Hi, we need a walk-behind pallet stacker that also drives itself. The customer is a rental firm. Their units go to a new warehouse every few weeks, get knocked about, and are used by staff who never met them before, so anyone must be able to take the handle and drive by hand. Their mechanics want to change worn wheels and lift out the battery on site with ordinary tools. About 100 a year. Build cost should stay under €28,000 each, tooling included.

It lifts 1,500 kg at a 600 mm load centre to a fork height of 2,890 mm, floor to top in 40 s. The pallets are EUR, 1,200 x 800, taken from the 800 end: two openings 227.5 wide and 100 high, open underneath, with a 145 block between. They stand in rows only 50 mm apart. Doorways are 1.05 m wide and 2.7 m high. Keep it under 2.4 m long with the handle up, under 1,200 kg for the tail lift, and turning within a 1.9 m radius. It should travel at 1.3 m/s with the load low. Floors are indoor concrete with joints, dock plates and up to 1% fall. The system is 24 V. It has to do two hours between charges at 20 full-height put-aways an hour, each with a minute of driving, and charge with nobody there. People walk around it all day, so ISO 3691-4 applies.

We're a normal industrial-truck maker: paint line, foundries, machining, plastics moulders and formers, gear cutting, electronics assembly, welding, presses, plate and tube work, printing and forging are all in house or a phone call away. Tell me early if something in here fights something else.

The designer's answer:

Sizes are in mm. x runs toward the fork tips from the seam between drive bay and battery bay; z is up from the floor.

**What the load does**

The payload weighs 1,500 × 9.81 = 14.7 kN and stands 765 in front of the mast's centre, a moment of 11.3 kN m. The worst case is that load at full height. Hard rental use adds knocks at the corners, fork heels and wheels.

**1. Legs hidden under the forks**

- A counterbalanced truck fails. A 2.4 m length less 1,150 of fork leaves 1.25 m of body. With the front axle 250 behind the fork face, 1,200 kg placed entirely at the far end gives 1,200 kg m against 1,500 × 0.85 = 1,275.
- Straddle legs beside the pallet cannot enter a 50 mm gap between rows.
- So the forks wrap over two support legs. This works only because the pallets are open underneath.

The forks are 180 wide, 570 across and 90 high when lowered. In each opening that leaves 15 on the outside, 32.5 on the inside and 10 above. Each leg is a solid 120 × 60 bar, 2 below the fork's roof and 20 off the floor. A bogie carries about 8.2 kN, so the leg sees 8.2 kN × 775 / 72,000 mm³ = 88 MPa at the mast. A box with 10 mm walls would keep only three quarters of the stiffness, and stiffness is what keeps a raised load upright.

**2. A mast that passes the door**

A single-stage mast must reach the carriage's upper rollers at 3,330, well over a 2.7 m door. Three stages add another pair of uprights and cost for height we don't need. Two stages stand 1,955 when lowered.

- The uprights are 120 × 50 × 15 channels. The roller couple bends the outer ones most, by 17 kN × 380 = 6.5 kN m, or 76 MPa.
- Two leaf chains double the rams' 1,400 stroke. Each carries (1,500 + 132) × 9.81 / 2 = 8 kN and breaks at 44.
- The sensor post puts the lidar's base at 2,261. With the forks at 460, the limit for fast travel, the mast head is at 2,140, so the lidar looks over it.

**3. Lifting with two rams**

Payload and carriage count double through the chains, and the inner mast once: about 33.5 kN. Two 40 mm plungers have 2,513 mm², so they need 133 bar, or about 135 with friction. The relief valve opens at 150.

If all 3,215 of an extended ram were only 40 mm rod, it would buckle at 24.7 kN, against 18.9 at relief pressure. That is only 1.3 times, where ram makers ask for 2.5 or more. But halfway up, the shelf that anchors the chains and the upright leave the ram's neck under 3 of play, so it cannot bow over its full length. The 1,590 of rod above the shelf buckles at 24.7 × (3,215 / 1,590)² = 101 kN, 5.3 times. A flow of 6 L/min gives 40 mm/s at the rams and 80 at the forks: 35 s for the full lift. A check valve holds the load, and a burst valve sits in each ram's port.

**4. Forks bent from plate**

Each fork is an 8 mm S355 channel with 15 × 24 ribs along its lower edges, because a plain channel has too little metal there. With 7.4 kN at 600, the heel section sees about 130 MPa, and twice that if one fork takes everything. The nose tapers on all four sides and holds a sensor, so it is investment-cast and welded on.

**5. Four supports and one driven wheel**

One central drive wheel would leave about 47 of half-width at the empty truck's centre of gravity, near x = 200. Moving the wheel 150 to one side gives 161 there, and a sprung caster supports the other side. Its spring is preloaded to 24 mm × 217 N/mm = 5.2 kN and gives 8 mm over bumps, so the drive wheel stays down, if with only about 1 kN of the drive end's 8.

- **Traction:** rolling at 2% takes 2,570 kg × 9.81 × 0.02 × 0.115 m = 58 N m. Accelerating at 0.5 m/s² adds 148. The motor and 22:1 gearbox give 109 rated and 300 peak. At 125 rpm the 230 wheel runs at 1.5 m/s.
- **Braking:** 16 N m × 22 stops the loaded truck in about 1 m, if the tyre grips. Where it slips the stop is longer, so before release the scanner fields must be set from stops measured on slick floor and over bumps.
- **Steering:** scrubbing under 8 kN takes about 8,000 × 0.6 × 0.019 = 91 N m, the arm being a quarter of the tyre's width. The 40:1 gearmotor and 102:18 gears give 235.

The slewing ring, steering motor and angle encoder share one machined 20 mm plate. It bolts to three lugs, so the frame's welding distortion cannot disturb the gear mesh.

**6. Energy without an attendant**

One put-away takes 35 s at 125 A and 60 s at 80 A, or 2.55 Ah. Twenty an hour plus 8 A for the controls make 59 Ah, and two hours make 118. A 100 Ah battery falls short, so it is 200 Ah. The receiver is inductive: open contacts would collect dirt and knocks at every new site. At 60 A, of which the controls take 8, it returns 118 Ah in 2.3 hours.

**7. People, hands and blind spots**

Two scanners stand at the drive-end corners, far enough out to see along the sides. A third looks out between the legs. The lowered carriage hides that one, so a sensor in each fork nose takes over and, forks first, the truck creeps at 0.3 m/s. It is also held to 0.3 m/s with the forks above 460. A safety controller reads these, three stop buttons and the encoders. A trip opens the contactor, disables all three motor controllers and applies the brake.

For manual use, a sprung tiller rises by itself and brakes at both ends of its swing.

**8. Leads to moving parts**

Camera and fork-sensor cables run over the chain sheaves in their own grooves, with spring tensioners. The drive motor's leads have a slack loop for ±90° of steering. DN 6 hoses keep a 75 bend radius. All battery leads pass one plug, pulled by hand through a hatch.

**Making it at 100 a year**

- **Frame, carriage, post, panels:** laser-cut S235, S355 and DC01, bent, and welded except for the panels. No stamping dies; most screws go into tapped plate.
- **Legs and mast head:** flame-cut from 60 and 40 plate. Uprights are sawn from channel in the mast steel 18MnNb6, for which S355 stands in the program.
- **Stubs, pins, sheaves, glands:** turned, with bearing seats and grooves in one chucking where they must agree.
- **Ring gear and pinions:** C45, hobbed.
- **Large covers:** vacuum-formed ABS, which asks for draft and round corners. An injection tool this size would add several hundred euros per truck, so the cost aim rules it out.
- **Tiller shells, cowls, handles:** printed in PA12, with sockets and screw seats built in.
- **Bought:** motors, gearbox, slewing ring, bearings, wheels, power pack, battery, controllers and sensors.

**Assembly and service**

1. Weld and paint the chassis with the outer mast, the inner mast, the carriage and the post.
2. Fit the corner scanners, bogies and caster. Build the drive unit on its plate and lift it in from below.
3. Stand the rams in place, lower inner mast and carriage in together, then hang and level the chains.
4. Fit the tiller's stem, hydraulics, electrics and post. Lower in the battery, then fit panels, tiller arm and covers.
5. Bleed the rams; calibrate steering, height, load pressure and scanner fields.

Load wheels come out with hex keys. The drive wheel's nuts are reached through a hole in the skirt. The caster comes off whole from below, by four nuts on studs long enough to let its spring off. With plug, lid and dashboard off and the tiller tied down, the battery lifts out past the post.

**Check against the brief**

- 1,500 kg to 2,890: ram force and travel met; full-height stability not yet; track life to be worked out and tested.
- Lift in 40 s: met by calculation, 35 s.
- Pallets: met for size, with 15 to spare outside and 10 above; driverless entry isn't shown, and the errors of camera and steering must first be summed against that 15. Rows 50 mm apart: met for the front pallet of a row, missed for those behind it; the 930 wide guards can't follow into the 900 lane there. Before release for deeper rows, guards and corner scanners must come in to under 900 less steering room, and the body's sides must be set back at the height of the scanners' beams, or the scanners no longer see along them. The model still lacks these changes to guards, scanners and sides.
- Doorways and length: met; 930 wide, 2,399 high, 2,112 long.
- Under 1,200 kg: to be weighed; my sum by groups is about 1,070.
- Turning within 1.9 m: met, about 1.69 about the midpoint between the bogies.
- 1.3 m/s: met, 1.5; forks first only with the forks between 300 and 460.
- Two hours at 24 V, unattended charging: met by calculation, 118 of 200 Ah.
- On-site wheel and battery changes: met on paper; the battery needs a hoist and the wheels a jack.
- Newcomers at the handle, and rental knocks: not shown; the controls must be tried with first-time users, and guards, fork heels and wheels bump-tested.
- Joints and dock plates: to be tested; the bogies rock ±13.8°, but the legs clear the floor by only 20. Midway between drive wheel and bogies they ground on a crest of 20 / (1,399 / 4) = 5.7%, or about 5% with the rated load, which bends the legs by some 4 at the bogies. The buyer has yet to name the steepest plate; beyond 5% it needs a longer, flatter one.
- 1% fall: missed. I estimate tipping at 5% with the load centred, but 2.6% with it 100 off centre, before mast sway. That is too near: before release it needs two side wheels at the mast, not yet drawn, that come down before the forks rise high and roll with the truck into the rack, with height and spread still to be worked out for the tilt tests of ISO 22915. They will use some of the 130 kg and 5 s in hand.
- ISO 3691-4: to be assessed and tested. It fights the doorways: they leave 60 each side where it asks for 500 of escape room, so each site must zone and mark them as hazard areas, with reduced speed.
- €28,000: not costed. Cut-and-welded frames, formed covers, two mast stages and bought drive units serve it.

The main weak spot is the mast track. A roller at 17 kN presses about 690 MPa into it before its crown is counted and 785 with it, and the mast steel, with its yield point of 430, starts to yield below the surface near 720. Repeated rolling can bed a track in up to about twice the yield point, 860, but a load off centre presses harder on one side. That pressure must be worked out before release; if it passes 860, or endurance tests show wear, the uprights need a stronger steel.

design.py (build123d, millimetres) builds the pieces and their assembly, and ends with product, the parts list, where each made piece names the folder of its shop programs. Its other words: bodies: what moves as one, the first standing still; joins: how the copies of a body hold; joints: a tree, each at 0 in the pose drawn; stops: copies that meet at the end of a range; loops: pins that close a linkage; couples: gears, screws, belts and cables; rolls: how it runs on the floor; springs: their two ends; cables: drawn only; order: each copy with the way it comes from, and how far; show: about six seconds of the product at work; along: threaded on before the wire is fixed; carries: the load of its use; yearly: how many are made in a year; spec: the ratings, loads, sizes and flows of such a product; drives: what moves each axis; tools: tool points with their payload. Part 1 of 6:

FILE: design.py
"""Autonomous pallet stacker: tiller truck with a two-stage mast, 1,500 kg to 2,890 mm.

x runs toward the fork tips from the seam between drive bay and battery bay, z up from the floor.
Plates of a weldment are drawn about that weldment's origin, mast and carriage as if lowered;
turned, repeated and bought pieces are drawn about their own axis or mounting face.
"""

from functools import cache
from math import acos, asin, atan2, cos, degrees, hypot, pi, radians, sin, tan

from build123d import *


UP, DOWN, AFT, FORE, FAR, NEAR = (0, 0, 1), (0, 0, -1), (1, 0, 0), (-1, 0, 0), (0, 1, 0), (0, -1, 0)
SIDES = (-1, 1)

# ISO metric coarse threads, with clearance holes to ISO 273; M20 is the fine thread of cable glands
PITCH = {3: 0.5, 4: 0.7, 5: 0.8, 6: 1, 8: 1.25, 10: 1.5, 12: 1.75, 16: 2, 20: 1.5}
CORE = {3: 2.5, 4: 3.3, 5: 4.2, 6: 5, 8: 6.8, 10: 8.5, 12: 10.2, 16: 14, 20: 18.5}
CLEAR = {3: 3.4, 4: 4.5, 5: 5.5, 6: 6.6, 8: 9, 10: 11, 12: 13.5, 16: 17.5}
TAP_RUN_OUT = 3
LEAD_IN = 0.8
EDGE_BREAK = 0.3  # on the cut edges that a hand meets; it is milled, and left out of the solids

# Chassis
HALF, PANEL_T, PLATE_T, BULKHEAD_T = 400, 3, 8, 10
SIDE_OUT = HALF - PANEL_T
SIDE_IN = SIDE_OUT - PLATE_T
BOTTOM_Z, BULKHEAD_LOW, FRAME_TOP, BODY_END = 35, 30, 918, 365
REAR_WALL = (292, 300)
FLOOR_Z = (192, 200)
WINDOW = ((88, 290), (202, 832), 14)
WALL_SLOT = ((305, 350), (212, 420), 10)
EDGE_X, EDGE_Z, EDGE_R, EDGE_T, EDGE_W = -187, 400, 1300, 5, 25
NOSE_X = EDGE_X + EDGE_T
TOE_X, HEEL_X = -238, 420
DECK_Z = (305, 320)
SKIRT_X, SKIRT_R, SKIRT_ARC, SKIRT_CORNER, SKIRT_NOTCH, SKIRT_BAND_Z = -325, 1500, 12.6, 74, 10.4, 212
SKIRT_HATCH = (50, 80)  # diameter and height of the hole that reaches the wheel nuts
LEDGE_IN, SHELF_X = 238, -70
GUARD_X, GUARD_Y, GUARD_FLARE, GUARD_Z, GUARD_T, GUARD_R = -372, (335, 465), (-215, -275), (127, SKIRT_BAND_Z), 5, 40
GUARD_LAP_ANGLE, GUARD_LAP, ROOF_TIP = 9.2, (32, -10), (-283, 275)  # where the guard returns to the skirt
POD_FOOT_Z, POD_FOOT_INSET, TOE_SCREW, SADDLE_UP = 54, 10, (-211, 87), 15

# Panels and covers
PANEL_TOP, PANEL_LIP, PANEL_R, SEAM = 935, 21, 9, (-3, 25)
DRIVE_PANEL_SCREWS = [(-49, 776), (-49, 200)]
BATTERY_PANEL_SCREWS = [(126, 115), (326, 72), (348, 748)]
PANEL_VENTS = [(62, 725 + 30 * k) for k in range(4)]
POCKET_SPACER, POCKET_T, POCKET_Y, POCKET_Z = 75, 2, (-387, -239), (204, 828)
POCKET_SCREWS = [(-372, 300), (-256, 300), (-372, 780), (-256, 780)]
COVER_Z, COVER_BACK, COVER_HALF, COVER_WALL = (322, 945), -4, 365, 3.4
COVER_SEAM = (601, 602)  # along the root of the step, so that both halves come off with the tiller in place
COVER_X, COVER_R, COVER_CORNER, COVER_DRAFT = -221, 4000, 32, 3
BULGE_X, BULGE_R, BULGE_CORNER, BULGE_HALF, BULGE_DRAFT = -290, 950, 50, 352, 12
STEP_Z, STEP_SLOPE, STEP_R, STEP_BLEND = 585, 5, 20, 7
COVE_X, COVE_Z, COVE_R, COVE_TILT = -130, 650, 300, 5
DIMPLE_D, DIMPLE_DRAFT, DIMPLE_FOOT_R, DIMPLE_RIM_R = 24, 15, 4, 7
COVER_POST_FLATS, COVER_POST_Y = 16, 260
LOW_POST, HIGH_POST = (242, 410), (134, 800)  # length and height
COVER_SCREWS = [(-length - COVER_WALL, side * COVER_POST_Y, z) for length, z in (LOW_POST, HIGH_POST) for side in SIDES]
FRONT_PLATE = (163, (440, 550), 40, 4, 14)  # half width, heights, lower corners, thickness, rim
DASH_SPACER, LID_SPACER, DASH_WALL, LID_WALL = 70, 50, 3, 3.5
DASH_TOP, LID_TOP = FRAME_TOP + DASH_SPACER + DASH_WALL, FRAME_TOP + LID_SPACER + LID_WALL
DASH_FOOT, DASH_CROWN = ((-108, 5), 374, 24, COVER_Z[1] + 1), ((-70, -2), 340)
LID_FOOT, LID_CROWN = ((9, 286), 377, 20, PANEL_TOP + 1), ((18, 205), 366)
DASH_SCREWS = [(-36, -210), (-36, 210)]
LID_SCREWS = [(x, side * 345) for x in (45, 188) for side in SIDES]
BUTTON_HOLE = 22.5  # IEC 60947-5-1
DASH_STOP, KEY_AT, GAUGE_AT = (-36, -295), (-36, -100), (-36, 70)
LID_STOPS = [(150, -335), (150, 335)]
SCREEN_FOOT, SCREEN_WAY, SCREEN_AT, SCREEN_SIZE = (142, -258), (150, -296), (150, -265, 1187), (24, 132, 150)
SCREEN_SCREWS = [(SCREEN_FOOT[0] + dx, SCREEN_FOOT[1]) for dx in (-26, 26)]  # they pass the lid into spacers on the ledge

# Legs and load wheels
LEG_Y, LEG_W, LEG_Z, LEG_END, TONGUE_W = 195, 120, (20, 80), 1160, 100
LEG_TAIL, LEG_WING_X = (200, 60), (380, 425)  # end and width of the tail; start of the wing under the mast
CHEEK_X, CHEEK_T = (1100, 1305), 12
TRAY_Z, SCANNER_WELL = (30, 38), ((-54, 44), 44, 10)
BOGIE_X, BOGIE_Z, BOGIE_HALF, ROCKER_T, PIN_D, BUSH_D = 1265, 48, 53, 12, 20, 23
LOAD_WHEEL_D, LOAD_WHEEL_W, SHIM_T, AXLE_END_D = 80, 70, 2, 16
ROCK_SCREW, ROCK_SCREW_AT, ROCK_HOLE = (12, 20), (-26, 8), 21.5  # room to rock over sills and dock plates
AXLE_DROP = BOGIE_Z - LOAD_WHEEL_D / 2
ROCKER_IN, ROCKER_END = LOAD_WHEEL_W / 2 + SHIM_T, BOGIE_HALF + 22
BOGIE_WIDE = TONGUE_W / 2 + CHEEK_T

# Mast; its rolled profiles are plain channels
MAST_X, CHANNEL_D, CHANNEL_W, CHANNEL_T = 425, 120, 50, 15
MAST_FRONT, MAST_BACK = MAST_X - CHANNEL_D / 2, MAST_X + CHANNEL_D / 2
OUTER_Y, NESTING = 335, 58
INNER_Y, CARRIAGE_Y = OUTER_Y - NESTING, OUTER_Y - 2 * NESTING
MAST_FOOT, OUTER_TOP, INNER_TOP, HEAD_T, THICK = 100, 1950, 1955, 40, 20
HEAD_Z, FOOT_END = INNER_TOP - HEAD_T, (MAST_BACK + 5, OUTER_Y + 10)
STAY_PAD, STAY_GAP, STAY_W, STAY_ROOT = (MAST_BACK - 40, MAST_BACK - 5), 10, 25, 30
STROKE, RAISED = 1400, 175
MAST_ROLLERS, CARRIAGE_ROLLERS = (150, 530), (150, 530)  # at the rated load they carry 17 and 15 kN
ROLLER_D, ROLLER_W, ROLLER_R, ROLLER_CROWN, ROLLER_RACE_R = 89.3, 33, 1.5, 0.01, 32
STUB_HOLE, STUB_D, STUB_SPIGOT, STUB_COLLAR, STUB_GROOVE, STUB_LIP = 25, 35, 11, 8, 33, 4
ROLLER_SEAT, SHEAVE_SEAT = 33, 25
PLUG_THREAD, PLUG_HEAD, PLUG_L, PLUG_KEY, SIDE_PLAY = 16, (30, 4), 28, 8, 0.3
TIE_X, TIE_END, TIE_Z, TIE_T, TIE_R = 260, 440, (1725, 1845), 10, 30
SHELF_Z, SHELF_BACK = (TIE_Z[0] - THICK, TIE_Z[0]), 343
STRAP_Z, STRAP_T, FOOT_TIE_Z, TAIL_HALF, TAIL_Z = (1750, 1945), 5, (180, 300), 20, 105
SHEAVE_X, SHEAVE_Z, SHEAVE_Y, CHAIN_R, CHAIN_D = MAST_FRONT + 5, 1850, 170, 50, 12
SHEAVE_D, SHEAVE_ENDS, SHEAVE_RACE_D, SHEAVE_NECK = 108, (3, 53), 72, 64
SHEAVE_BORE = SHEAVE_RACE_D - 0.02  # N7: the outer ring turns under the load, and is pressed in
CHAIN_GROOVE, CABLE_GROOVE, SHEAVE_CLIP = (6, 27), (42, 50), (5.4, 8, 75)  # for leaf chain LH0844 to ISO 4347, 12 x 19.5
CHAIN_Y, HOIST_CABLE_Y = SHEAVE_Y - sum(CHAIN_GROOVE) / 2, SHEAVE_Y - sum(CABLE_GROOVE) / 2
KEEPER_Y, KEEPER_W, KEEPER_T, KEEPER_R, KEEPER_DROP, KEEPER_HOLES = 139, 48, 6, 50, 20, (-12, 12)
ANCHOR_TOP = 60
PANE_HALF, PANE_Z, PANE_T, PANE_R, PANE_SCREW_Y, PANE_SCREW_Z = 222, (880, SHELF_Z[0] - 2), 4, 12, 195, (898, 1660)
DUCT_Y, DUCT_BOX, DUCT_WALL, DUCT_Z, TAB_Y, TAB_Z = 245, 35, 3, (884, 1600), (179, 263), 1570

# Rams
RAM_X, RAM_Y, RAM_D, RAM_WALL, PLUNGER_D = 331, 298, 55, 5, 40
RAM_BEVEL, RAM_NOTCH = 4, 60  # the groove of the foot's weld, and the notch that lets its bead pass
RAM_FOOT_H, RAM_PORT_Z, NECK_Z, NECK_D, NECK_H, NECK_LAP = 65, 40, 1732, 65, 70, 10
NECK_BORE, GLAND_THREAD, GLAND_PITCH, THREAD_FROM = 48, 56, 1.5, 38
GLAND_NOSE, GLAND_FLANGE, GLAND_TOP, SEAL_D, SEAL_Z, WIPER_H, ORING_Z = 12, 62, 82, 48, (48, 55), 5, (22, 24.7)
PORT_D, PORT_PITCH, PORT_FACE = 13.157, 1.337, (22, 2.5)  # G1/4 with its spot face, ISO 1179-1
PORT_X, BLEED_Z = PORT_FACE[1] - RAM_D / 2, 16
PLUNGER_LEAD, PLUNGER_LEAD_ANGLE, PLUNGER_CHAMFER = 5, 20, 1  # the seals' lead-in, ISO 5597
STOP_RING_D, STOP_RING_FLOOR, STOP_RING_CUP = 44.6, 12, 8
PLUNGER_FOOT = NECK_Z + GLAND_NOSE - STROKE - STOP_RING_CUP

# Carriage and forks, for open-bottom pallets to ISO 6780
FORK_Y, FORK_W, FORK_H, FORK_T, FORK_R, FORK_TOP = LEG_Y, 180, 60, 8, 12, 90
FORK_HEEL, FORK_LENGTH, FORK_NOSE, FORK_TAPER = 590, 1150, 150, 390
FORK_TIP, FORK_LOW = FORK_HEEL + FORK_LENGTH, FORK_TOP - FORK_H
NOSE_ROOT, NOSE_LOW, NOSE_HALF, NOSE_R, NOSE_RAMP, NOSE_WALL, NOSE_ROOF = FORK_TIP - FORK_NOSE, (45, 54), 45, 25, (60, 7), 8, 78
TIP_SENSOR, TIP_SCREWS = (64, 24, 20), [(FORK_TIP - 62, 0), (FORK_TIP - 38, 0)]
CONDUIT_BOX, CONDUIT_WALL, CONDUIT_X, CONDUIT_Z, LEAD_NOTCH_Z = 15, 1.5, (570, 1560), 62.5, 62
WHEEL_WINDOW = (70, 84, 8)
PLATE_X, PLATE_TOP, GUSSET_T, HEEL_TOP = (MAST_BACK + 10, MAST_BACK + 25), 545, 12, 310
DOUBLER_X, DOUBLER_TOP, DOUBLER_T = 530, 140, 5
RIB_T, RIB_H, RIB_END, ANCHOR_BAR_Z = 15, 24, 1090, (245, 265)
ROLLER_PLATE_X, STOP_LUG_X, OVERRUN = MAST_X - 40, (MAST_FRONT + 2, MAST_FRONT + 14), 10
BACKREST_TOP, BACKREST_POST, GRID_T, BACKREST_FOOT = 1095, 40, 6, 110
GRID_BAR, GRID_HALF = 30, OUTER_Y - BACKREST_POST
GRID_HOLES = [(side * (GRID_HALF - GRID_BAR / 2), z) for side in SIDES for z in (PLATE_TOP + GRID_BAR / 2, BACKREST_TOP - GRID_BAR / 2)]  # tooling holes
PAYLOAD, LOAD_CENTRE = 1500, 600

# Drive and steering
DRIVE_AT, WHEEL_D, WHEEL_W, STUD_R = (-134, 150), 230, 75, 40
AXLE_Z, LAYSHAFT_Y, HELICAL_RATIO, BEVEL_RATIO = WHEEL_D / 2, 68, 4.2, 5.25
GEARBOX_HEAD, RING_GEAR_Z, MOTOR_Z, MOTOR_D = (234, 259), (259, 279), (325, 470), 140
SHIELD_H, BRAKE_PLATE_T, BRAKE_H, ENCODER_H, SHIELD_SEAT = 22, 5, 43, 28, (2, 16)
SHIELD_TOP = MOTOR_Z[1] + SHIELD_H
BRAKE_Z = SHIELD_TOP + BRAKE_PLATE_T
ENCODER_Z = BRAKE_Z + BRAKE_H
MODULE, PRESSURE_ANGLE, BACKLASH, RING_TEETH, PINION_TEETH, REDUCER_RATIO = 2.5, 20, 0.15, 102, 18, 40
PINION_Z, PINION_W, PINION_H, PINION_HUB, PINION_BORE, PINION_KEY, END_WASHER = 260, 22, 40, 32, 16, (5, 10.3), (22, 2)
KEYWAY_W = PINION_KEY[0] + 0.06  # DIN 6885, D10: the pinion slides on by hand, and its end screw clamps it
SHAFT_END, SHAFT_THREAD = PINION_Z + 0.5, 18
SLEW_D, SLEW_H, SLEW_SPLIT, SLEW_PILOT, GEARMOTOR_PILOT, GEARMOTOR_HOLES = 244, 24, 98, 194, 52, (-32, 32)
PILOT_PLAY, SLEW_SEAT_D = 0.04, SLEW_D + 1
DRIVE_PLATE_R, DRIVE_PLATE_HALF, DRIVE_PLATE_BACK, DRIVE_PLATE_FLANK, DRIVE_PLATE_GAP = 130, 178, 126, 50, 3
LUG_W, LUG_ENDS, LUG_WASHER, LUG_BOLT_R = 44, (-16, 70), (13, 24, 2.5), 112
LUG_ANGLES = ((0, 90), (120, 100), (260, 230))  # where each bolt stands, and the way its lug runs
STEER_MOTOR_ANGLE, ANGLE_SENSOR_ANGLE = -60, 60
CASTER_AT, CASTER_D, CASTER_TRAIL, CASTER_HOLES, CASTER_TRAVEL = (-112, -235), 125, 38, (-47, 47), 8
PACK_AT, PACK_Z, PACK_SCREWS, PACK_FLANGE, PACK_HOLES = (-66, -150), (DECK_Z[1], 505, 570, 745), (-41, 41), 6, (-50, 50)

# Tiller
TILLER_X, STAND_X, STAND_HALF, STAND_TOP = -220, (-265, -175), 53, 510
STAND_FOOT_X, STAND_KNEE = (-277, -229), 370
HOUSING_D, HOUSING_H, HOUSING_FLANGE, HOUSING_BORE, HOUSING_HOLES, FRICTION_Z = 50, 52, 88, 34, (-25, 25), 26
STEM_D, STEM_BORE, STEM_HEAD, STEM_Z, STEM_HOLES, COVER_SLOT = 30, 17, 46, (442, 564, 604), (-12, 12), 50
STOP_ARM_Z, STOP_ARM_W, STOP_ARM_R, DOG_HOLE, MAGNET_Z = (462, 482), 20, 56, 8.5, (444, 458)
READER_SCREWS, BUSH_FLANGE = [(TILLER_X + dx, 449) for dx in (-10, 10)], 2
YOKE_X, YOKE_HALF, YOKE_T, YOKE_TOP, HINGE_SHIM = (-306, -188), 42, 8, 678, 1
HINGE, HINGE_D, ARM_LEAN, ARM_SWING = (-272, 655), 12, 9, 90
ARM_BOX, ARM_WALL, ARM_START = 50, 3, 40
ARM_PATH = ((130, 10, 300), (78, -17, 250), (110, 0, 0))  # straight, bend and its radius
EAR_R, EAR_T, CRANK_R, SPRING_PIN, SPRING_PIN_D, RIVET_NUT = 36, 6, 20, (6, 150), 10, (7, 11)
EAR_ROOT_R, BRAKE_ARC = 26, 20
COWL_X, COWL_HALF, COWL_Z, COWL_WALL, COWL_SCREWS = (-316, -160), 55, (603, 690), 3, [(-240, 632), (-202, 648)]
SWITCH_SCREWS, SWITCH_HOLE, SWITCH_WASHER = [(-226, HINGE[1]), (-214, HINGE[1])], 5.5, (3.2, 9, 0.8)
SWITCH_FACE, SWITCH_L, SWITCH_GAP = 12, 26, 1.5
HEAD_ROWS = ((0, 33, 33), (28, 46, 35), (58, 66, 36), (92, 60, 36), (135, 44, 36), (195, 45, 36), (250, 58, 35), (278, 58, 32), (298, 48, 28))
HEAD_GRIP, HEAD_SCREWS, HANDLE_D, HANDLE_LOW, HANDLE_HIGH, THROTTLE_Z = 70, (20, 50), 28, (34, 58), (24, 266), 205
BELLY_STROKE = 6
HANDLE_PINS = [(side * (y + 11), z) for y, z in (HANDLE_LOW, HANDLE_HIGH) for side in SIDES]

# Sensor post
POST_BACK, POST_FRONT, POST_HALF, POST_Z, POST_T = 165, (129, 82), 50, (1740, 2255), 5
POST_ARM, POST_ARM_Z, POST_FLANGE_T, POST_TOP_T = 80, 1790, 10, 6
POST_SCREWS = [(side * 65, POST_ARM_Z + dz) for side in SIDES for dz in (-30, 30)]
LIDAR_X, LIDAR_HOLES, LIDAR_H, BEACON_H = 152, (-42, 42), 80, 58
SPOT_Z, SPOT_HOLES, SPOT_DIP = 2100, (-66, 66), 22
SCANNER_AT, SCANNER_W, SCANNER_H, SCANNER_HOLES = (-315, 408), 80, 130, [(-25, -20), (-25, 20)]
SCANNER_TURN = 45  # each corner scanner turns its blind 85 degrees to the body, and sees across the drive end and along its side

# Electrics: for each cased unit the wall that it is on, the way it faces, its middle (y, z), and width, height, depth
SPREADER_Y, SPREADER_Z, SPREADER_T, UNIT_FLANGE = (-60, 240), (590, 895), 10, 4
SPREADER_SCREWS = [(y, z) for y in (SPREADER_Y[0] + 12, SPREADER_Y[1] - 12) for z in (SPREADER_Z[0] + 12, SPREADER_Z[1] - 12)]
UNITS = {
    "Traction controller": (-SPREADER_T, FORE, (155, 790), (120, 156, 44)),
    "Steering controller": (-SPREADER_T, FORE, (20, 810), (100, 130, 36)),
    "Pump controller": (-SPREADER_T, FORE, (20, 670), (100, 130, 44)),
    "Main fuse": (0, FORE, (335, 570), (44, 110, 30)),
    "Contactor": (0, FORE, (315, 790), (64, 96, 44)),
    "Horn": (0, FORE, (-315, 700), (80, 124, 36)),
    "Computer": (BULKHEAD_T, AFT, (-315, 640), (130, 220, 58)),
    "Ethernet switch": (BULKHEAD_T, AFT, (-315, 400), (130, 100, 34)),
    "Safety controller": (BULKHEAD_T, AFT, (315, 795), (130, 110, 60)),
    "Converter": (BULKHEAD_T, AFT, (315, 570), (110, 130, 42)),
    "Fuse block": (REAR_WALL[0], FORE, (315, 740), (90, 120, 34)),
    "Hose tee": (REAR_WALL[0], FORE, (0, MAST_FOOT + RAM_PORT_Z), (40, 72, 32)),
    "Mast switch": (REAR_WALL[1], AFT, (-72, 290), (40, 76, 40)),
    "Radio": (POST_BACK, AFT, (0, 2150), (76, 170, 34)),
    "Pallet camera": (PLATE_X[1], AFT, (0, 280), (110, 90, 46)),
    "Fork box": (PLATE_X[1], AFT, (0, 510), (110, 66, 34)),
    "Entry sensor": (PLATE_X[1], AFT, (0, FORK_TOP + 22), (40, 76, 34)),  # level with the edge of a pallet's deck, standing or carried
}
UNIT_TURNS = {"Entry sensor": 90}
BOARD_AT, BOARD_SIZE, BOARD_T, BOARD_SPACER = (315, 385), (110, 80), 1.6, 10
BOARD_HOLES = [(side * (BOARD_SIZE[0] / 2 - 5), end * (BOARD_SIZE[1] / 2 - 5)) for side in SIDES for end in SIDES]
BATTERY_X, BATTERY_HALF, BATTERY_SCREWS = (22, 258), 235, [(x, side * 255) for x in (90, 235) for side in SIDES]
BATTERY_EYE_Y, BATTERY_LEAD_IN = 200, 5
CONNECTOR_AT, CONNECTOR_NOSE, CONNECTOR_BODY, CONNECTOR_PULL = (210, 550), (64, 34, 25), (76, 60, 40), 35
HATCH_OPENING, HATCH_T, HATCH_HOLES, HATCH_PIN = (120, 130), 5, ((-69, 69), (-70, 70)), (0, 72, 10)
RECEIVER_X, RECEIVER_SCREWS, RECEIVER_FACE = (150, 286), [(175, 345), (260, 345)], ((156, 280), (216, 384))
ENCODER_AT, ENCODER_SCREWS = (MAST_X, 100), [(MAST_X, 62), (MAST_X, 138)]
EYE_THREAD, EYE_R, EYE_WIRE, EYE_DROP = 12, 7.5, 5, 12
LIMIT_SCREWS = [(326, 60), (326, 84)]

# Ways for cables and hoses; those in the walls have grommets
WAY_D, NARROW_WAY, SHELF_WAY_D, SMALL_WAY = 50, 32, 26, 20
BULKHEAD_WAYS = [(280, 685), (345, 685), (280, 470), (-315, 820), (-315, 490), (340, 150), (-340, 150)]
REAR_WALL_WAYS, FLOOR_WAYS = [(-250, 850), (250, 850), (65, 135)], [(50, -310), (110, 285)]
LEDGE_WAY, SHELF_WAY = (140, 325), (-35, 0)
VALVE_WAY, DECK_WAY, POST_WAY, GLAND = 30, (-30, -340), 40, 20
SHELF_WAYS = [(REAR_WALL[1] + DUCT_BOX / 2, side * DUCT_Y) for side in SIDES]
PLATE_WAYS = [(side * 65, 215) for side in SIDES]
BOARD_PLUGS = {"supply": (-35, 25), "bus": (-10, 25), "battery": (15, 25), "horn": (-5, -25), "lamp": (25, -25)}


# ---------------------------------------------------------------- features that many pieces share

def side_view(y):
    """The upright plane at y, drawn as (x, z); it extrudes toward -y."""
    return Plane.XZ.offset(-y)


def outline(plane, corners):
    """A sketch through corners (u, v), or (u, v, radius) where one is rounded."""
    with BuildSketch(plane) as sketch:
        Polygon(*[c[:2] for c in corners], align=None)
        for u, v, radius in (c for c in corners if len(c) > 2 and c[2]):
            fillet(sketch.vertices().sort_by_distance((u, v, 0))[0], radius)
    return sketch.sketch


def frame(us, vs, radius=0):
    """The corners of a rectangle."""
    return [(us[0], vs[0], radius), (us[1], vs[0], radius), (us[1], vs[1], radius), (us[0], vs[1], radius)]


def span(half):
    return (-half, half)


def both(half):
    """The corners of an outline that is symmetric in its first coordinate, from one half."""
    return [*half, *[(-c[0], *c[1:]) for c in reversed(half) if c[0]]]


def both_sides(half):
    """The same for an outline that is symmetric in its second coordinate."""
    return [*half, *[(c[0], -c[1], *c[2:]) for c in reversed(half) if c[1]]]


def polar(radius, angle, centre=(0, 0)):
    return (centre[0] + radius * cos(radians(angle)), centre[1] + radius * sin(radians(angle)))


def level(points, z):
    return [(x, y, z) for x, y in points]


def across(points, y):
    return [(x, y, z) for x, z in points]


def along(points, x):
    return [(x, y, z) for y, z in points]


def grid(us, vs, centre=(0, 0)):
    return [(centre[0] + u, centre[1] + v) for u in us for v in vs]


def slab(plane, corners, thickness, mode=Mode.ADD):
    extrude(outline(plane, corners), thickness, dir=plane.z_dir, mode=mode)


def block(xs, ys, zs, radius=0, mode=Mode.ADD):
    slab(Plane.XY.offset(zs[0]), frame(xs, ys, radius), zs[1] - zs[0], mode)


def rod(d, length, points=((0, 0, 0),), way=UP, mode=Mode.ADD):
    with Locations(*[Plane(point, z_dir=way).location for point in points]):
        Cylinder(d / 2, length, align=(Align.CENTER, Align.CENTER, Align.MIN), mode=mode)


def drill(d, depth, points=((0, 0, 0),), way=UP):
    rod(d, depth, points, way, Mode.SUBTRACT)


def drill_to_point(d, depth, point, way, angle=118):
    drill(d, depth, [point], way)
    with Locations(Plane(Vector(point) + Vector(way) * depth, z_dir=way).location):
        Cone(d / 2, 0, d / 2 / tan(radians(angle / 2)), align=(Align.CENTER, Align.CENTER, Align.MIN), mode=Mode.SUBTRACT)


def spin(profile, mode=Mode.ADD):
    """Revolves (radius, z) corners about Z."""
    revolve(outline(Plane.XZ, profile), Axis.Z, mode=mode)


def groove(d, zs, outside=200):
    spin(frame((d / 2, outside / 2), zs), Mode.SUBTRACT)


def tap(size, depth, points, way):
    """Blind tapped holes: the thread, and the core hole that runs on under it."""
    drill(size, depth, points, way)
    drill(CORE[size], depth + TAP_RUN_OUT * PITCH[size], points, way)


def bent(path, thickness, radius):
    """The section of a sheet that lies to the left of a path and is bent at its corners."""
    ways = [(Vector(*b) - Vector(*a)).normalized() for a, b in zip(path, path[1:])]
    here, there = [], []
    for point, before, after in zip(path, [ways[0], *ways], [*ways, ways[-1]]):
        mitre = Vector(0, 0, 1).cross(before + after) * (thickness / (1 + before.dot(after)))
        turn = before.cross(after).Z
        radii = (0, 0) if abs(turn) < 1e-9 else (radius + thickness, radius) if turn > 0 else (radius, radius + thickness)
        here.append((*point, radii[0]))
        there.append((point[0] + mitre.X, point[1] + mitre.Y, radii[1]))
    return here + there[::-1]


def gear_outline(teeth):
    """Involute spur teeth, one of them on +X."""
    pitch = MODULE * teeth / 2
    base, root, tip = pitch * cos(radians(PRESSURE_ANGLE)), pitch - 1.25 * MODULE, pitch + MODULE
    involute = lambda r: tan(acos(min(base / r, 1))) - acos(min(base / r, 1))
    half = lambda r: degrees((pi * MODULE / 2 - BACKLASH) / (2 * pitch) + involute(pitch) - involute(r))
    start = max(base, root)
    radii = (start, (start + tip) / 2, tip)
    with BuildSketch() as sketch:
        with BuildLine():
            for middle in (360 * k / teeth for k in range(teeth)):
                for side in (-1, 1):
                    ThreePointArc(*[polar(r, middle + side * half(r)) for r in radii])
                    if start > root:
                        Line(polar(root, middle + side * half(start)), polar(start, middle + side * half(start)))
                Line(polar(tip, middle - half(tip)), polar(tip, middle + half(tip)))
                Line(polar(root, middle + half(start)), polar(root, middle + 360 / teeth - half(start)))
        make_face()
    return sketch.sketch


def hexagon(flats, zs):
    with BuildSketch(Plane.XY.offset(zs[0])) as sketch:
        RegularPolygon(flats / 2, 6, major_radius=False)
    return sketch.sketch, zs[1] - zs[0]


# ---------------------------------------------------------------- places that follow from the sizes

RING_BOLTS = [polar(84, angle) for angle in (0, 45, 135, 180, 225, 315)]
SLEW_BOLTS = [polar(111, 40 + 60 * k) for k in range(6)]
LUG_BOLTS = [polar(LUG_BOLT_R, angle, DRIVE_AT) for angle, _ in LUG_ANGLES]
KEEPER_SCREWS = [(SHEAVE_X, side * KEEPER_Y + y) for side in SIDES for y in KEEPER_HOLES]
TIE_BOLTS = [polar(60, 45 + 90 * k) for k in range(4)]
BRAKE_BOLTS = [polar(55, 90 * k) for k in range(4)]
ENCODER_BOLTS = [(0, -36), (0, 36)]
STUDS = [polar(STUD_R, 90 + 72 * k, (0, AXLE_Z)) for k in range(5)]
MESH = MODULE * (RING_TEETH + PINION_TEETH) / 2
STEER_MOTOR_AT, ANGLE_SENSOR_AT = polar(MESH, STEER_MOTOR_ANGLE, DRIVE_AT), polar(MESH, ANGLE_SENSOR_ANGLE, DRIVE_AT)
EDGE_CENTRE = (EDGE_X + EDGE_R, EDGE_Z)
CRANK = polar(CRANK_R, 180 + ARM_SWING / 2)
POST_SLOPE = degrees(atan2(POST_FRONT[0] - POST_FRONT[1], POST_Z[1] - POST_Z[0]))
POST_FACE = Plane((POST_FRONT[0], 0, POST_Z[0]), x_dir=NEAR, z_dir=(-cos(radians(POST_SLOPE)), 0, -sin(radians(POST_SLOPE))))
SPOT_UP = SPOT_Z - POST_Z[0]
ARM_AT = Pos(HINGE[0], 0, HINGE[1]) * Rot(0, ARM_LEAN, 0)


def edge_point(z, behind=0):
    """The curved front edge of the sides at a height."""
    return polar(EDGE_R - behind, 180 - degrees(asin((z - EDGE_Z) / (EDGE_R - behind))), EDGE_CENTRE)


def unit_holes(name):
    width, height, _ = UNITS[name][3]
    return [(-(width / 2 - 9), -(height / 2 - 8)), (width / 2 - 9, height / 2 - 8)] if width < 90 else grid(span(width / 2 - 9), span(height / 2 - 8))


def unit_at(name):
    x, way, (y, z), _ = UNITS[name]
    return Plane((x, y, z), x_dir=FAR if way == AFT else NEAR, z_dir=way).location * Rot(0, 0, UNIT_TURNS.get(name, 0))


def spot(place, point):
    """A point of a placed piece, in the frame round it."""
    return tuple((place * Pos(*point)).position)


def unit_screws(*names, z=0):
    return [spot(unit_at(name), (u, v, z)) for name in names for u, v in unit_holes(name)]


def units_on(*walls):
    return [name for name, unit in UNITS.items() if unit[0] in walls]


def drill_unit_holes(wall, thickness):
    for name in units_on(wall):
        drill(5, thickness, unit_screws(name), -Vector(UNITS[name][1]))


def arm_line():
    """The tiller arm's centre line about its hinge, as straights and arcs, and the frame at its end."""
    place, runs = Pos(0, 0, ARM_START), []
    for straight, angle, radius in ARM_PATH:
        runs.append((place.position, (place := place * Pos(0, 0, straight)).position))
        if angle:
            centre = radius if angle > 0 else -radius
            turned = [place * Pos(centre, 0, 0) * Rot(0, angle * share, 0) * Pos(-centre, 0, 0) for share in (0, 0.5, 1)]
            runs.append(tuple(p.position for p in turned))
            place = turned[-1]
    return runs, place


HEAD_ON_ARM = arm_line()[1] * Pos(0, 0, -HEAD_GRIP)
HEAD_AT = ARM_AT * HEAD_ON_ARM
CRANK_AT = spot(ARM_AT, (CRANK[0], 0, CRANK[1]))
SPRING_PIN_AT = spot(ARM_AT, (SPRING_PIN[0], 0, SPRING_PIN[1]))
SPRING_WAY = (Vector(SPRING_PIN_AT) - Vector(CRANK_AT)).normalized()
SPRING_LENGTH = (Vector(SPRING_PIN_AT) - Vector(CRANK_AT)).length


# ---------------------------------------------------------------- chassis weldment

def make_bulkhead():
    with BuildPart() as plate:
        slab(Plane.YZ, frame(span(SIDE_IN), (BULKHEAD_LOW, FRAME_TOP)), BULKHEAD_T)
        drill(WAY_D, BULKHEAD_T, along(BULKHEAD_WAYS, 0), AFT)
        drill_unit_holes(0, BULKHEAD_T)
        drill_unit_holes(BULKHEAD_T, BULKHEAD_T)
        drill(6, BULKHEAD_T, along(SPREADER_SCREWS, 0), AFT)
        drill(POST_THREAD, BULKHEAD_T, [(0, y, z) for _, y, z in COVER_SCREWS], AFT)
        drill(3, BULKHEAD_T, along([(BOARD_AT[0] + u, BOARD_AT[1] + v) for u, v in BOARD_HOLES], 0), AFT)
        drill(10, BULKHEAD_T, [(0, PACK_AT[1] + y, (PACK_Z[1] + PACK_Z[2]) / 2) for y in PACK_SCREWS], AFT)
        drill(6, BULKHEAD_T, along(POCKET_SCREWS, 0), AFT)
    return plate.part


def make_rear_wall():
    with BuildPart() as plate:
        slab(Plane.YZ.offset(REAR_WALL[0]), frame(span(SIDE_IN), (LEG_Z[1], FRAME_TOP)), PLATE_T)
        for side in SIDES:
            slab(Plane.YZ.offset(REAR_WALL[0]), frame([side * y for y in WALL_SLOT[0]], *WALL_SLOT[1:]), PLATE_T, Mode.SUBTRACT)
        drill(WAY_D, PLATE_T, along(REAR_WALL_WAYS, REAR_WALL[0]), AFT)
        drill(VALVE_WAY, PLATE_T, [(REAR_WALL[0], side * RAM_Y, MAST_FOOT + RAM_PORT_Z) for side in SIDES], AFT)
        drill_unit_holes(REAR_WALL[0], PLATE_T)
        drill_unit_holes(REAR_WALL[1], PLATE_T)
        drill(6, PLATE_T, along(grid(span(PANE_SCREW_Y), PANE_SCREW_Z[:1]), REAR_WALL[0]), AFT)
    return plate.part


def swept_side(plane, top, rest):
    """A side's outline: up the curved front edge to top, then on through the other corners."""
    with BuildSketch(plane) as sketch:
        with BuildLine():
            ThreePointArc(*[edge_point(z, EDGE_T) for z in (EDGE_Z, (EDGE_Z + top) / 2, top)])
            Polyline(edge_point(top, EDGE_T), *rest, (NOSE_X, EDGE_Z))
        make_face()
    return sketch.sketch


def make_side_plate():
    with BuildPart() as plate:
        rest = [(BODY_END, FRAME_TOP), (BODY_END, MAST_FOOT), (HEEL_X, MAST_FOOT), (HEEL_X, BOTTOM_Z + 15), (HEEL_X - 15, BOTTOM_Z),
                (TOE_X, BOTTOM_Z), (TOE_X, SKIRT_BAND_Z), (NOSE_X, SKIRT_BAND_Z)]
        extrude(swept_side(side_view(0), FRAME_TOP, rest), PLATE_T, dir=NEAR)
        slab(side_view(0), frame(*WINDOW), PLATE_T, Mode.SUBTRACT)
        drill(6, PLATE_T, across(DRIVE_PANEL_SCREWS + BATTERY_PANEL_SCREWS, 0), NEAR)
        drill(12, PLATE_T, across(PANEL_VENTS, 0), NEAR)
        drill(CLEAR[6], PLATE_T, across([TOE_SCREW], 0), NEAR)
    return plate.part


def make_battery_floor():
    with BuildPart() as plate:
        block((BULKHEAD_T, REAR_WALL[0]), span(SIDE_IN), FLOOR_Z)
        drill(6, PLATE_T, level(RECEIVER_SCREWS, FLOOR_Z[0]))
        drill(WAY_D, PLATE_T, level(FLOOR_WAYS, FLOOR_Z[0]))
    return plate.part


def make_ledge():
    with BuildPart() as plate:
        block((BULKHEAD_T, REAR_WALL[0]), (LEDGE_IN, SIDE_IN), (-PLATE_T / 2, PLATE_T / 2))
        drill(8, PLATE_T, level([p for p in BATTERY_SCREWS if p[1] > 0], -PLATE_T / 2))
        drill(6, PLATE_T, level([(x, -y) for x, y in LID_SCREWS + SCREEN_SCREWS if y < 0], -PLATE_T / 2))
        drill(WAY_D, PLATE_T, level([LEDGE_WAY], -PLATE_T / 2))
    return plate.part


def make_dash_shelf():
    with BuildPart() as plate:
        slab(Plane.XY.offset(FRAME_TOP - PLATE_T), both_sides([(0, DASH_SCREWS[1][1] + 30), (SHELF_X, DASH_SCREWS[1][1] + 30, 15)]), PLATE_T)
        drill(6, PLATE_T, level(DASH_SCREWS, FRAME_TOP), DOWN)
        drill(WAY_D, PLATE_T, level([SHELF_WAY], FRAME_TOP), DOWN)
    return plate.part


def skirt_plan(inset, z):
    """The drive end in plan, inset from the skirt's outside: a wide arc, two short flats, two corners."""
    centre, turn = (SKIRT_X + SKIRT_R, 0), 180 - SKIRT_ARC
    end = polar(SKIRT_R - SKIRT_CORNER, turn, centre)
    corner = polar((SIDE_OUT - SKIRT_CORNER - end[1]) / cos(radians(SKIRT_ARC)), turn - 90, end)
    with BuildSketch(Plane.XY.offset(z)) as sketch:
        with BuildLine():
            front = ThreePointArc((SKIRT_X + inset, 0), *[polar(SKIRT_R - inset, a, centre) for a in (180 - SKIRT_ARC / 2, turn)])
            bend = ThreePointArc(*[polar(SKIRT_CORNER - inset, a, corner) for a in (turn, (turn + 90) / 2, 90)])
            Line(front @ 1, bend @ 0)
            Polyline(bend @ 1, (NOSE_X, SIDE_OUT - inset), (NOSE_X, 0), (SKIRT_X + inset, 0))
        make_face()
        mirror(about=Plane.XZ)
    return sketch.sketch


def make_skirt():
    with BuildPart() as skirt:
        extrude(skirt_plan(0, BOTTOM_Z), DECK_Z[0] - BOTTOM_Z, dir=UP)
        extrude(skirt_plan(PLATE_T, BOTTOM_Z), DECK_Z[0] - BOTTOM_Z, dir=UP, mode=Mode.SUBTRACT)
        centre = (SKIRT_X + SKIRT_R, 0)
        for side in SIDES:  # room for the corner scanners
            notch = [polar(SKIRT_R + 30, 180 - side * SKIRT_NOTCH, centre), polar(SKIRT_R - 30, 180 - side * SKIRT_NOTCH, centre), (0, side * HALF / 2), (0, side * HALF), (SKIRT_X, side * HALF)]
            slab(Plane.XY, notch, SKIRT_BAND_Z, Mode.SUBTRACT)
        angle = 180 - degrees(asin(DRIVE_AT[1] / SKIRT_R))
        drill(SKIRT_HATCH[0], 30, level([polar(SKIRT_R - 20, angle, centre)], SKIRT_HATCH[1]), (*polar(1, angle), 0))
    return skirt.part


def drive_plan(gap, back):
    """The drive plate's outline, with a gap round it: a round nose, and two flanks that widen to the gearmotor and the angle sensor."""
    radius, half, flank = DRIVE_PLATE_R + gap, DRIVE_PLATE_HALF + gap, radians(DRIVE_PLATE_FLANK)
    corners = both_sides([(-radius / cos(flank), 0, radius), ((half * sin(flank) - radius) / cos(flank), half, 20), (back, half, 10)])
    return [(DRIVE_AT[0] + x, DRIVE_AT[1] + y, r) for x, y, r in corners]


def make_deck():
    thickness = DECK_Z[1] - DECK_Z[0]
    with BuildPart() as plate:
        extrude(skirt_plan(0, DECK_Z[0]), thickness, dir=UP)
        block((NOSE_X, 0), span(SIDE_IN), DECK_Z)
        slab(Plane.XY.offset(DECK_Z[0]), drive_plan(DRIVE_PLATE_GAP, 2 * DRIVE_PLATE_BACK), thickness, Mode.SUBTRACT)
        drill(10, thickness, level(grid(CASTER_HOLES, CASTER_HOLES, CASTER_AT), DECK_Z[0]))
        drill(NARROW_WAY, thickness, level([DECK_WAY], DECK_Z[0]))
    return plate.part


def make_drive_plate():
    """It is never welded. The slewing ring's seat and the three bores that hold the steering gears at their centre distance are milled in one set-up."""
    low = DECK_Z[1] - THICK
    with BuildPart() as plate:
        slab(Plane.XY.offset(low), drive_plan(0, DRIVE_PLATE_BACK), THICK)
        drill(SLEW_PILOT, THICK, level([DRIVE_AT], low))
        drill(SLEW_SEAT_D, DECK_Z[0] - low, level([DRIVE_AT], low))
        drill(CLEAR[8], THICK, level([(DRIVE_AT[0] + x, DRIVE_AT[1] + y) for x, y in SLEW_BOLTS], low))
        drill(12, THICK, level(LUG_BOLTS, low))
        for centre in (STEER_MOTOR_AT, ANGLE_SENSOR_AT):
            drill(GEARMOTOR_PILOT, THICK, level([centre], low))
            drill(6, THICK, level(grid(GEARMOTOR_HOLES, GEARMOTOR_HOLES, centre), low))
    return plate.part


def make_drive_lug():
    """The drive plate bears up against three of these with one bolt each, so that the weldment's bow cannot pull it out of flat."""
    with BuildPart() as lug:
        block(LUG_ENDS, span(LUG_W / 2), (0, THICK), 6)
        drill(CLEAR[12], THICK)
    return lug.part


def make_edge_strip():
    sweep_angle = degrees(asin((PANEL_TOP - EDGE_Z) / EDGE_R))
    with BuildPart() as strip:
        with BuildSketch(side_view(EDGE_W / 2)):
            with BuildLine():
                outer, inner = (ThreePointArc(*[polar(r, 180 - sweep_angle * k, EDGE_CENTRE) for k in (0, 0.5, 1)]) for r in (EDGE_R, EDGE_R - EDGE_T))
                Line(outer @ 1, inner @ 1)
                Polyline(outer @ 0, (EDGE_X, DECK_Z[1]), (NOSE_X, DECK_Z[1]), inner @ 0)
            make_face()
        extrude(amount=EDGE_W, dir=NEAR)
    return strip.part


GUARD_RETURN = [polar(run, 90 - GUARD_LAP_ANGLE, polar(SKIRT_R + GUARD_T, 180 - GUARD_LAP_ANGLE, (SKIRT_X + SKIRT_R, 0))) for run in GUARD_LAP]


def make_scanner_guard():
    """It flares out from the side plate round its scanner, which stands clear of the side so that it sees along it, and returns to the skirt."""
    height, start = GUARD_Z[1] - GUARD_Z[0], SIDE_OUT + GUARD_T
    with BuildPart() as guard:
        path = [(NOSE_X - 2, start), (GUARD_FLARE[0], start), (GUARD_FLARE[1], GUARD_Y[1]), (GUARD_X, GUARD_Y[1]), (GUARD_X, GUARD_Y[0]), *GUARD_RETURN]
        slab(Plane.XY.offset(-height / 2), bent(path, GUARD_T, GUARD_R), height)
    return guard.part


def pod_plan(inset):
    """The plan within the guard, from the toe of the side plate round to the inner edge."""
    flare = atan2(GUARD_Y[1] - SIDE_OUT - GUARD_T, GUARD_FLARE[0] - GUARD_FLARE[1])
    knee, side, front = GUARD_FLARE[1] - (GUARD_T + inset) * tan(flare / 2), GUARD_Y[1] - GUARD_T - inset, GUARD_X + GUARD_T + inset
    return [(TOE_X, side - (TOE_X - knee) * tan(flare)), (knee, side, GUARD_R - inset), (front, side, GUARD_R - inset), (front, GUARD_Y[0] + inset, 5), (TOE_X, GUARD_Y[0] + inset)]


def make_scanner_roof():
    """It fills the guard and runs in under the skirt's edge; it is welded to both, and to the side plate's toe."""
    turn = atan2(GUARD_RETURN[0][0] - GUARD_X, GUARD_Y[0] - GUARD_RETURN[0][1])
    front, knee = GUARD_X + GUARD_T, GUARD_Y[0] + GUARD_T * tan(turn / 2)
    corners = [*pod_plan(0)[:3], (front, knee, GUARD_R), (front + (knee - ROOF_TIP[1]) * tan(turn), ROOF_TIP[1]), ROOF_TIP, (TOE_X, GUARD_Y[0])]
    with BuildPart() as plate:
        slab(Plane.XY.offset(-GUARD_T / 2), corners, GUARD_T)
        drill(CLEAR[5], GUARD_T, [spot(Pos(*SCANNER_AT) * Rot(0, 0, -SCANNER_TURN), hole) for hole in level(SCANNER_HOLES, -GUARD_T / 2)])
    return plate.part


def make_scanner_foot():
    with BuildPart() as plate:
        slab(Plane.XY.offset(-PLATE_T / 2), [*pod_plan(POD_FOOT_INSET), (NOSE_X, SIDE_IN - 30), (NOSE_X, SIDE_IN), (TOE_X, SIDE_IN)], PLATE_T)
    return plate.part


def make_stand_side():
    """The end of its slot stops the tiller's swivel. Its foot stands on the deck, ahead of the drive plate."""
    top = STAND_TOP - PLATE_T
    corners = [(STAND_FOOT_X[0], DECK_Z[1]), (STAND_FOOT_X[1], DECK_Z[1]), (STAND_X[1], STAND_KNEE), (STAND_X[1], top), (STAND_X[0], top), (STAND_X[0], STAND_KNEE)]
    with BuildPart() as plate:
        slab(side_view(PLATE_T / 2), corners, PLATE_T)
        block((TILLER_X - STOP_ARM_W / 2, STAND_X[1]), span(PLATE_T), (STOP_ARM_Z[0] - 2, STOP_ARM_Z[1] + 2), mode=Mode.SUBTRACT)
        drill(CLEAR[4], PLATE_T, across(READER_SCREWS, -PLATE_T / 2), FAR)
    return plate.part


def make_stand_top():
    with BuildPart() as plate:
        block(STAND_X, span(STAND_HALF), (STAND_TOP - PLATE_T, STAND_TOP))
        drill(HOUSING_BORE + 12, PLATE_T, [(TILLER_X, 0, STAND_TOP)], DOWN)
        drill(6, PLATE_T, level(grid(HOUSING_HOLES, HOUSING_HOLES, (TILLER_X, 0)), STAND_TOP), DOWN)
    return plate.part


POST_THREAD, POST_RELIEF, POST_TAP = 10, (7.8, 2.5), 18


def cover_post_profile(length):
    return [(0, -BULKHEAD_T), (POST_THREAD / 2 - 1, -BULKHEAD_T), (POST_THREAD / 2, 1 - BULKHEAD_T), (POST_THREAD / 2, 0), (0.6 * COVER_POST_FLATS, 0), (0.6 * COVER_POST_FLATS, length), (0, length)]


def cover_post(length):
    with BuildPart() as post:
        extrude(*hexagon(COVER_POST_FLATS, (-BULKHEAD_T, length)))
        spin(cover_post_profile(length), Mode.INTERSECT)
        groove(POST_RELIEF[0], (-POST_RELIEF[1], 0))
        tap(6, POST_TAP, [(0, 0, length)], DOWN)
    return post.part


def make_long_cover_post():
    return cover_post(LOW_POST[0])


def make_short_cover_post():
    return cover_post(HIGH_POST[0])

def make_leg():
    """It fills the fork, and its wing carries the outer upright. At the bogie it gives 2,000 N/mm, so that
    with the rated load at full height the truck tips at a cross slope of about 5%, or 2.6% with the load 100 mm off centre, before mast sway."""
    depth, (end, wide) = LEG_Z[1] - LEG_Z[0], FOOT_END
    edge = [(BULKHEAD_T, LEG_TAIL[1] / 2), (LEG_TAIL[0], LEG_TAIL[1] / 2), (REAR_WALL[0], LEG_W / 2), (CHEEK_X[0] - 12, LEG_W / 2), (CHEEK_X[0] - 2, TONGUE_W / 2), (LEG_END, TONGUE_W / 2)]
    wing = [(LEG_WING_X[0], LEG_W / 2, 20), (LEG_WING_X[1], wide - LEG_Y, 10), (end, wide - LEG_Y, 10), (end, LEG_W / 2, 20)]
    with BuildPart() as leg:
        slab(Plane.XY.offset(-depth / 2), [*edge[:3], *wing, *edge[3:], *[(x, -y) for x, y in reversed(edge)]], depth)
    return leg.part


def make_leg_cheek():
    with BuildPart() as plate:
        corners = [(CHEEK_X[0], LEG_Z[0]), (CHEEK_X[1], LEG_Z[0], 24), (CHEEK_X[1], LEG_Z[1], 24), (CHEEK_X[0], LEG_Z[1])]
        slab(side_view(CHEEK_T / 2), corners, CHEEK_T)
        drill(PIN_D, CHEEK_T, [(BOGIE_X, CHEEK_T / 2, BOGIE_Z)], NEAR)
        drill(ROCK_SCREW[0], CHEEK_T, [(BOGIE_X + ROCK_SCREW_AT[0], CHEEK_T / 2, BOGIE_Z + ROCK_SCREW_AT[1])], NEAR)
        drill(6, LEG_Z[1] - BOGIE_Z, [(BOGIE_X, 0, LEG_Z[1])], DOWN)
    return plate.part


def make_foot_plate():
    ends, half, radius = SCANNER_WELL
    with BuildPart() as plate:
        slab(Plane.XY.offset(LEG_Z[1]), both_sides([(REAR_WALL[1], SIDE_IN), (HEEL_X, SIDE_IN), FOOT_END]), THICK)
        drill(CLEAR[12], THICK, [(RAM_X, side * RAM_Y, LEG_Z[1]) for side in SIDES])
        block([MAST_X + x for x in ends], span(half), (LEG_Z[1], MAST_FOOT), radius, Mode.SUBTRACT)
        drill(5, THICK, level(ENCODER_SCREWS, LEG_Z[1]))
    return plate.part


def make_scanner_tray():
    """The fork scanner stands on it between the legs, and scans 140 mm above the floor, through the 200 mm lying test piece of ISO 3691-4."""
    with BuildPart() as plate:
        block((MAST_FRONT, FOOT_END[0]), span(LEG_Y - LEG_W / 2), TRAY_Z)
        drill(CLEAR[5], PLATE_T, [(MAST_X - x, y, TRAY_Z[0]) for x, y in SCANNER_HOLES])
    return plate.part


# ---------------------------------------------------------------- outer and inner mast

def channel(top):
    """An upright with the back of its web on y = 0, open toward +y."""
    block(span(CHANNEL_D / 2), (0, CHANNEL_W), (MAST_FOOT, top))
    block(span(CHANNEL_D / 2 - CHANNEL_T), (CHANNEL_T, CHANNEL_W), (MAST_FOOT, top), mode=Mode.SUBTRACT)


def make_outer_upright():
    with BuildPart() as upright:
        channel(OUTER_TOP)
    return upright.part


def make_inner_upright():
    with BuildPart() as upright:
        channel(INNER_TOP)
        drill(STUB_HOLE, CHANNEL_T, [(0, 0, z) for z in MAST_ROLLERS], FAR)
    return upright.part


def make_mast_stay():
    """A strap that is free between its root on the body and its pad on the upright: it holds the mast back, and bends with it."""
    inner, outer, root = OUTER_Y + STAY_GAP, OUTER_Y + STAY_GAP + STAY_W, REAR_WALL[1] + STAY_ROOT
    corners = [(REAR_WALL[1], inner), (STAY_PAD[0], inner, STAY_GAP - 1), (STAY_PAD[0], OUTER_Y), (STAY_PAD[1], OUTER_Y), (STAY_PAD[1], outer, 15), (root + 15, outer, 20), (root, SIDE_IN), (REAR_WALL[1], SIDE_IN)]
    with BuildPart() as plate:
        slab(Plane.XY.offset(-PLATE_T / 2), corners, PLATE_T)
    return plate.part


def make_mast_tie():
    wide = OUTER_Y + TIE_T
    with BuildPart() as tie:
        slab(Plane.XY.offset(TIE_Z[0]), bent([(TIE_END, wide), (TIE_X, wide), (TIE_X, -wide), (TIE_END, -wide)], TIE_T, TIE_R), TIE_Z[1] - TIE_Z[0])
        drill(10, TIE_T, along(POST_SCREWS, TIE_X), AFT)
        drill(POST_WAY, TIE_T, [(TIE_X, 0, POST_ARM_Z)], AFT)
    return tie.part


def make_anchor_shelf():
    wide, notch = OUTER_Y + TIE_T, RAM_NOTCH / 2
    with BuildPart() as plate:
        half = [(TIE_X, wide, TIE_R + TIE_T), (MAST_FRONT, wide), (MAST_FRONT, RAM_Y + notch), (RAM_X, RAM_Y + notch), (RAM_X, RAM_Y - notch), (SHELF_BACK, RAM_Y - notch)]
        slab(Plane.XY.offset(SHELF_Z[0]), both_sides(half), THICK)
        drill(RAM_NOTCH, THICK, [(RAM_X, side * RAM_Y, SHELF_Z[0]) for side in SIDES])
        drill(CLEAR[16], THICK, [(SHEAVE_X - CHAIN_R, side * CHAIN_Y, SHELF_Z[0]) for side in SIDES])
        drill(GLAND, THICK, [(SHEAVE_X - CHAIN_R, side * HOIST_CABLE_Y, SHELF_Z[0]) for side in SIDES])
        drill(SHELF_WAY_D, THICK, level(SHELF_WAYS, SHELF_Z[0]))
        drill(CLEAR[4], THICK, level(LIMIT_SCREWS, SHELF_Z[0]))
    return plate.part


def make_guard_tab():
    """It holds the pane and the duct, and closes the corner between them and the shelf."""
    with BuildPart() as plate:
        slab(Plane.YZ.offset(-PLATE_T / 2), [(TAB_Y[0], SHELF_Z[0]), (TAB_Y[0], TAB_Z, 8), (TAB_Y[1], TAB_Z, 8), (TAB_Y[1], SHELF_Z[0])], PLATE_T)
        drill(6, PLATE_T, [(-PLATE_T / 2, PANE_SCREW_Y, PANE_SCREW_Z[1])], AFT)
    return plate.part


def square_tube(size, wall, radius, zs):
    block(span(size / 2), span(size / 2), zs, radius)
    block(span(size / 2 - wall), span(size / 2 - wall), zs, radius - wall, Mode.SUBTRACT)


def make_cable_duct():
    with BuildPart() as duct:
        square_tube(DUCT_BOX, DUCT_WALL, BOX_R, DUCT_Z)
    return duct.part


def make_upright_strap():
    with BuildPart() as plate:
        slab(Plane.YZ.offset(MAST_BACK), frame(span(CHANNEL_W / 2), STRAP_Z, 5), STRAP_T)
    return plate.part


def make_mast_guard():
    with BuildPart() as pane:
        slab(Plane.YZ.offset(REAR_WALL[1]), frame(span(PANE_HALF), PANE_Z, PANE_R), PANE_T)
        drill(CLEAR[6], PANE_T, along(grid(span(PANE_SCREW_Y), PANE_SCREW_Z), REAR_WALL[1]), AFT)
    return pane.part
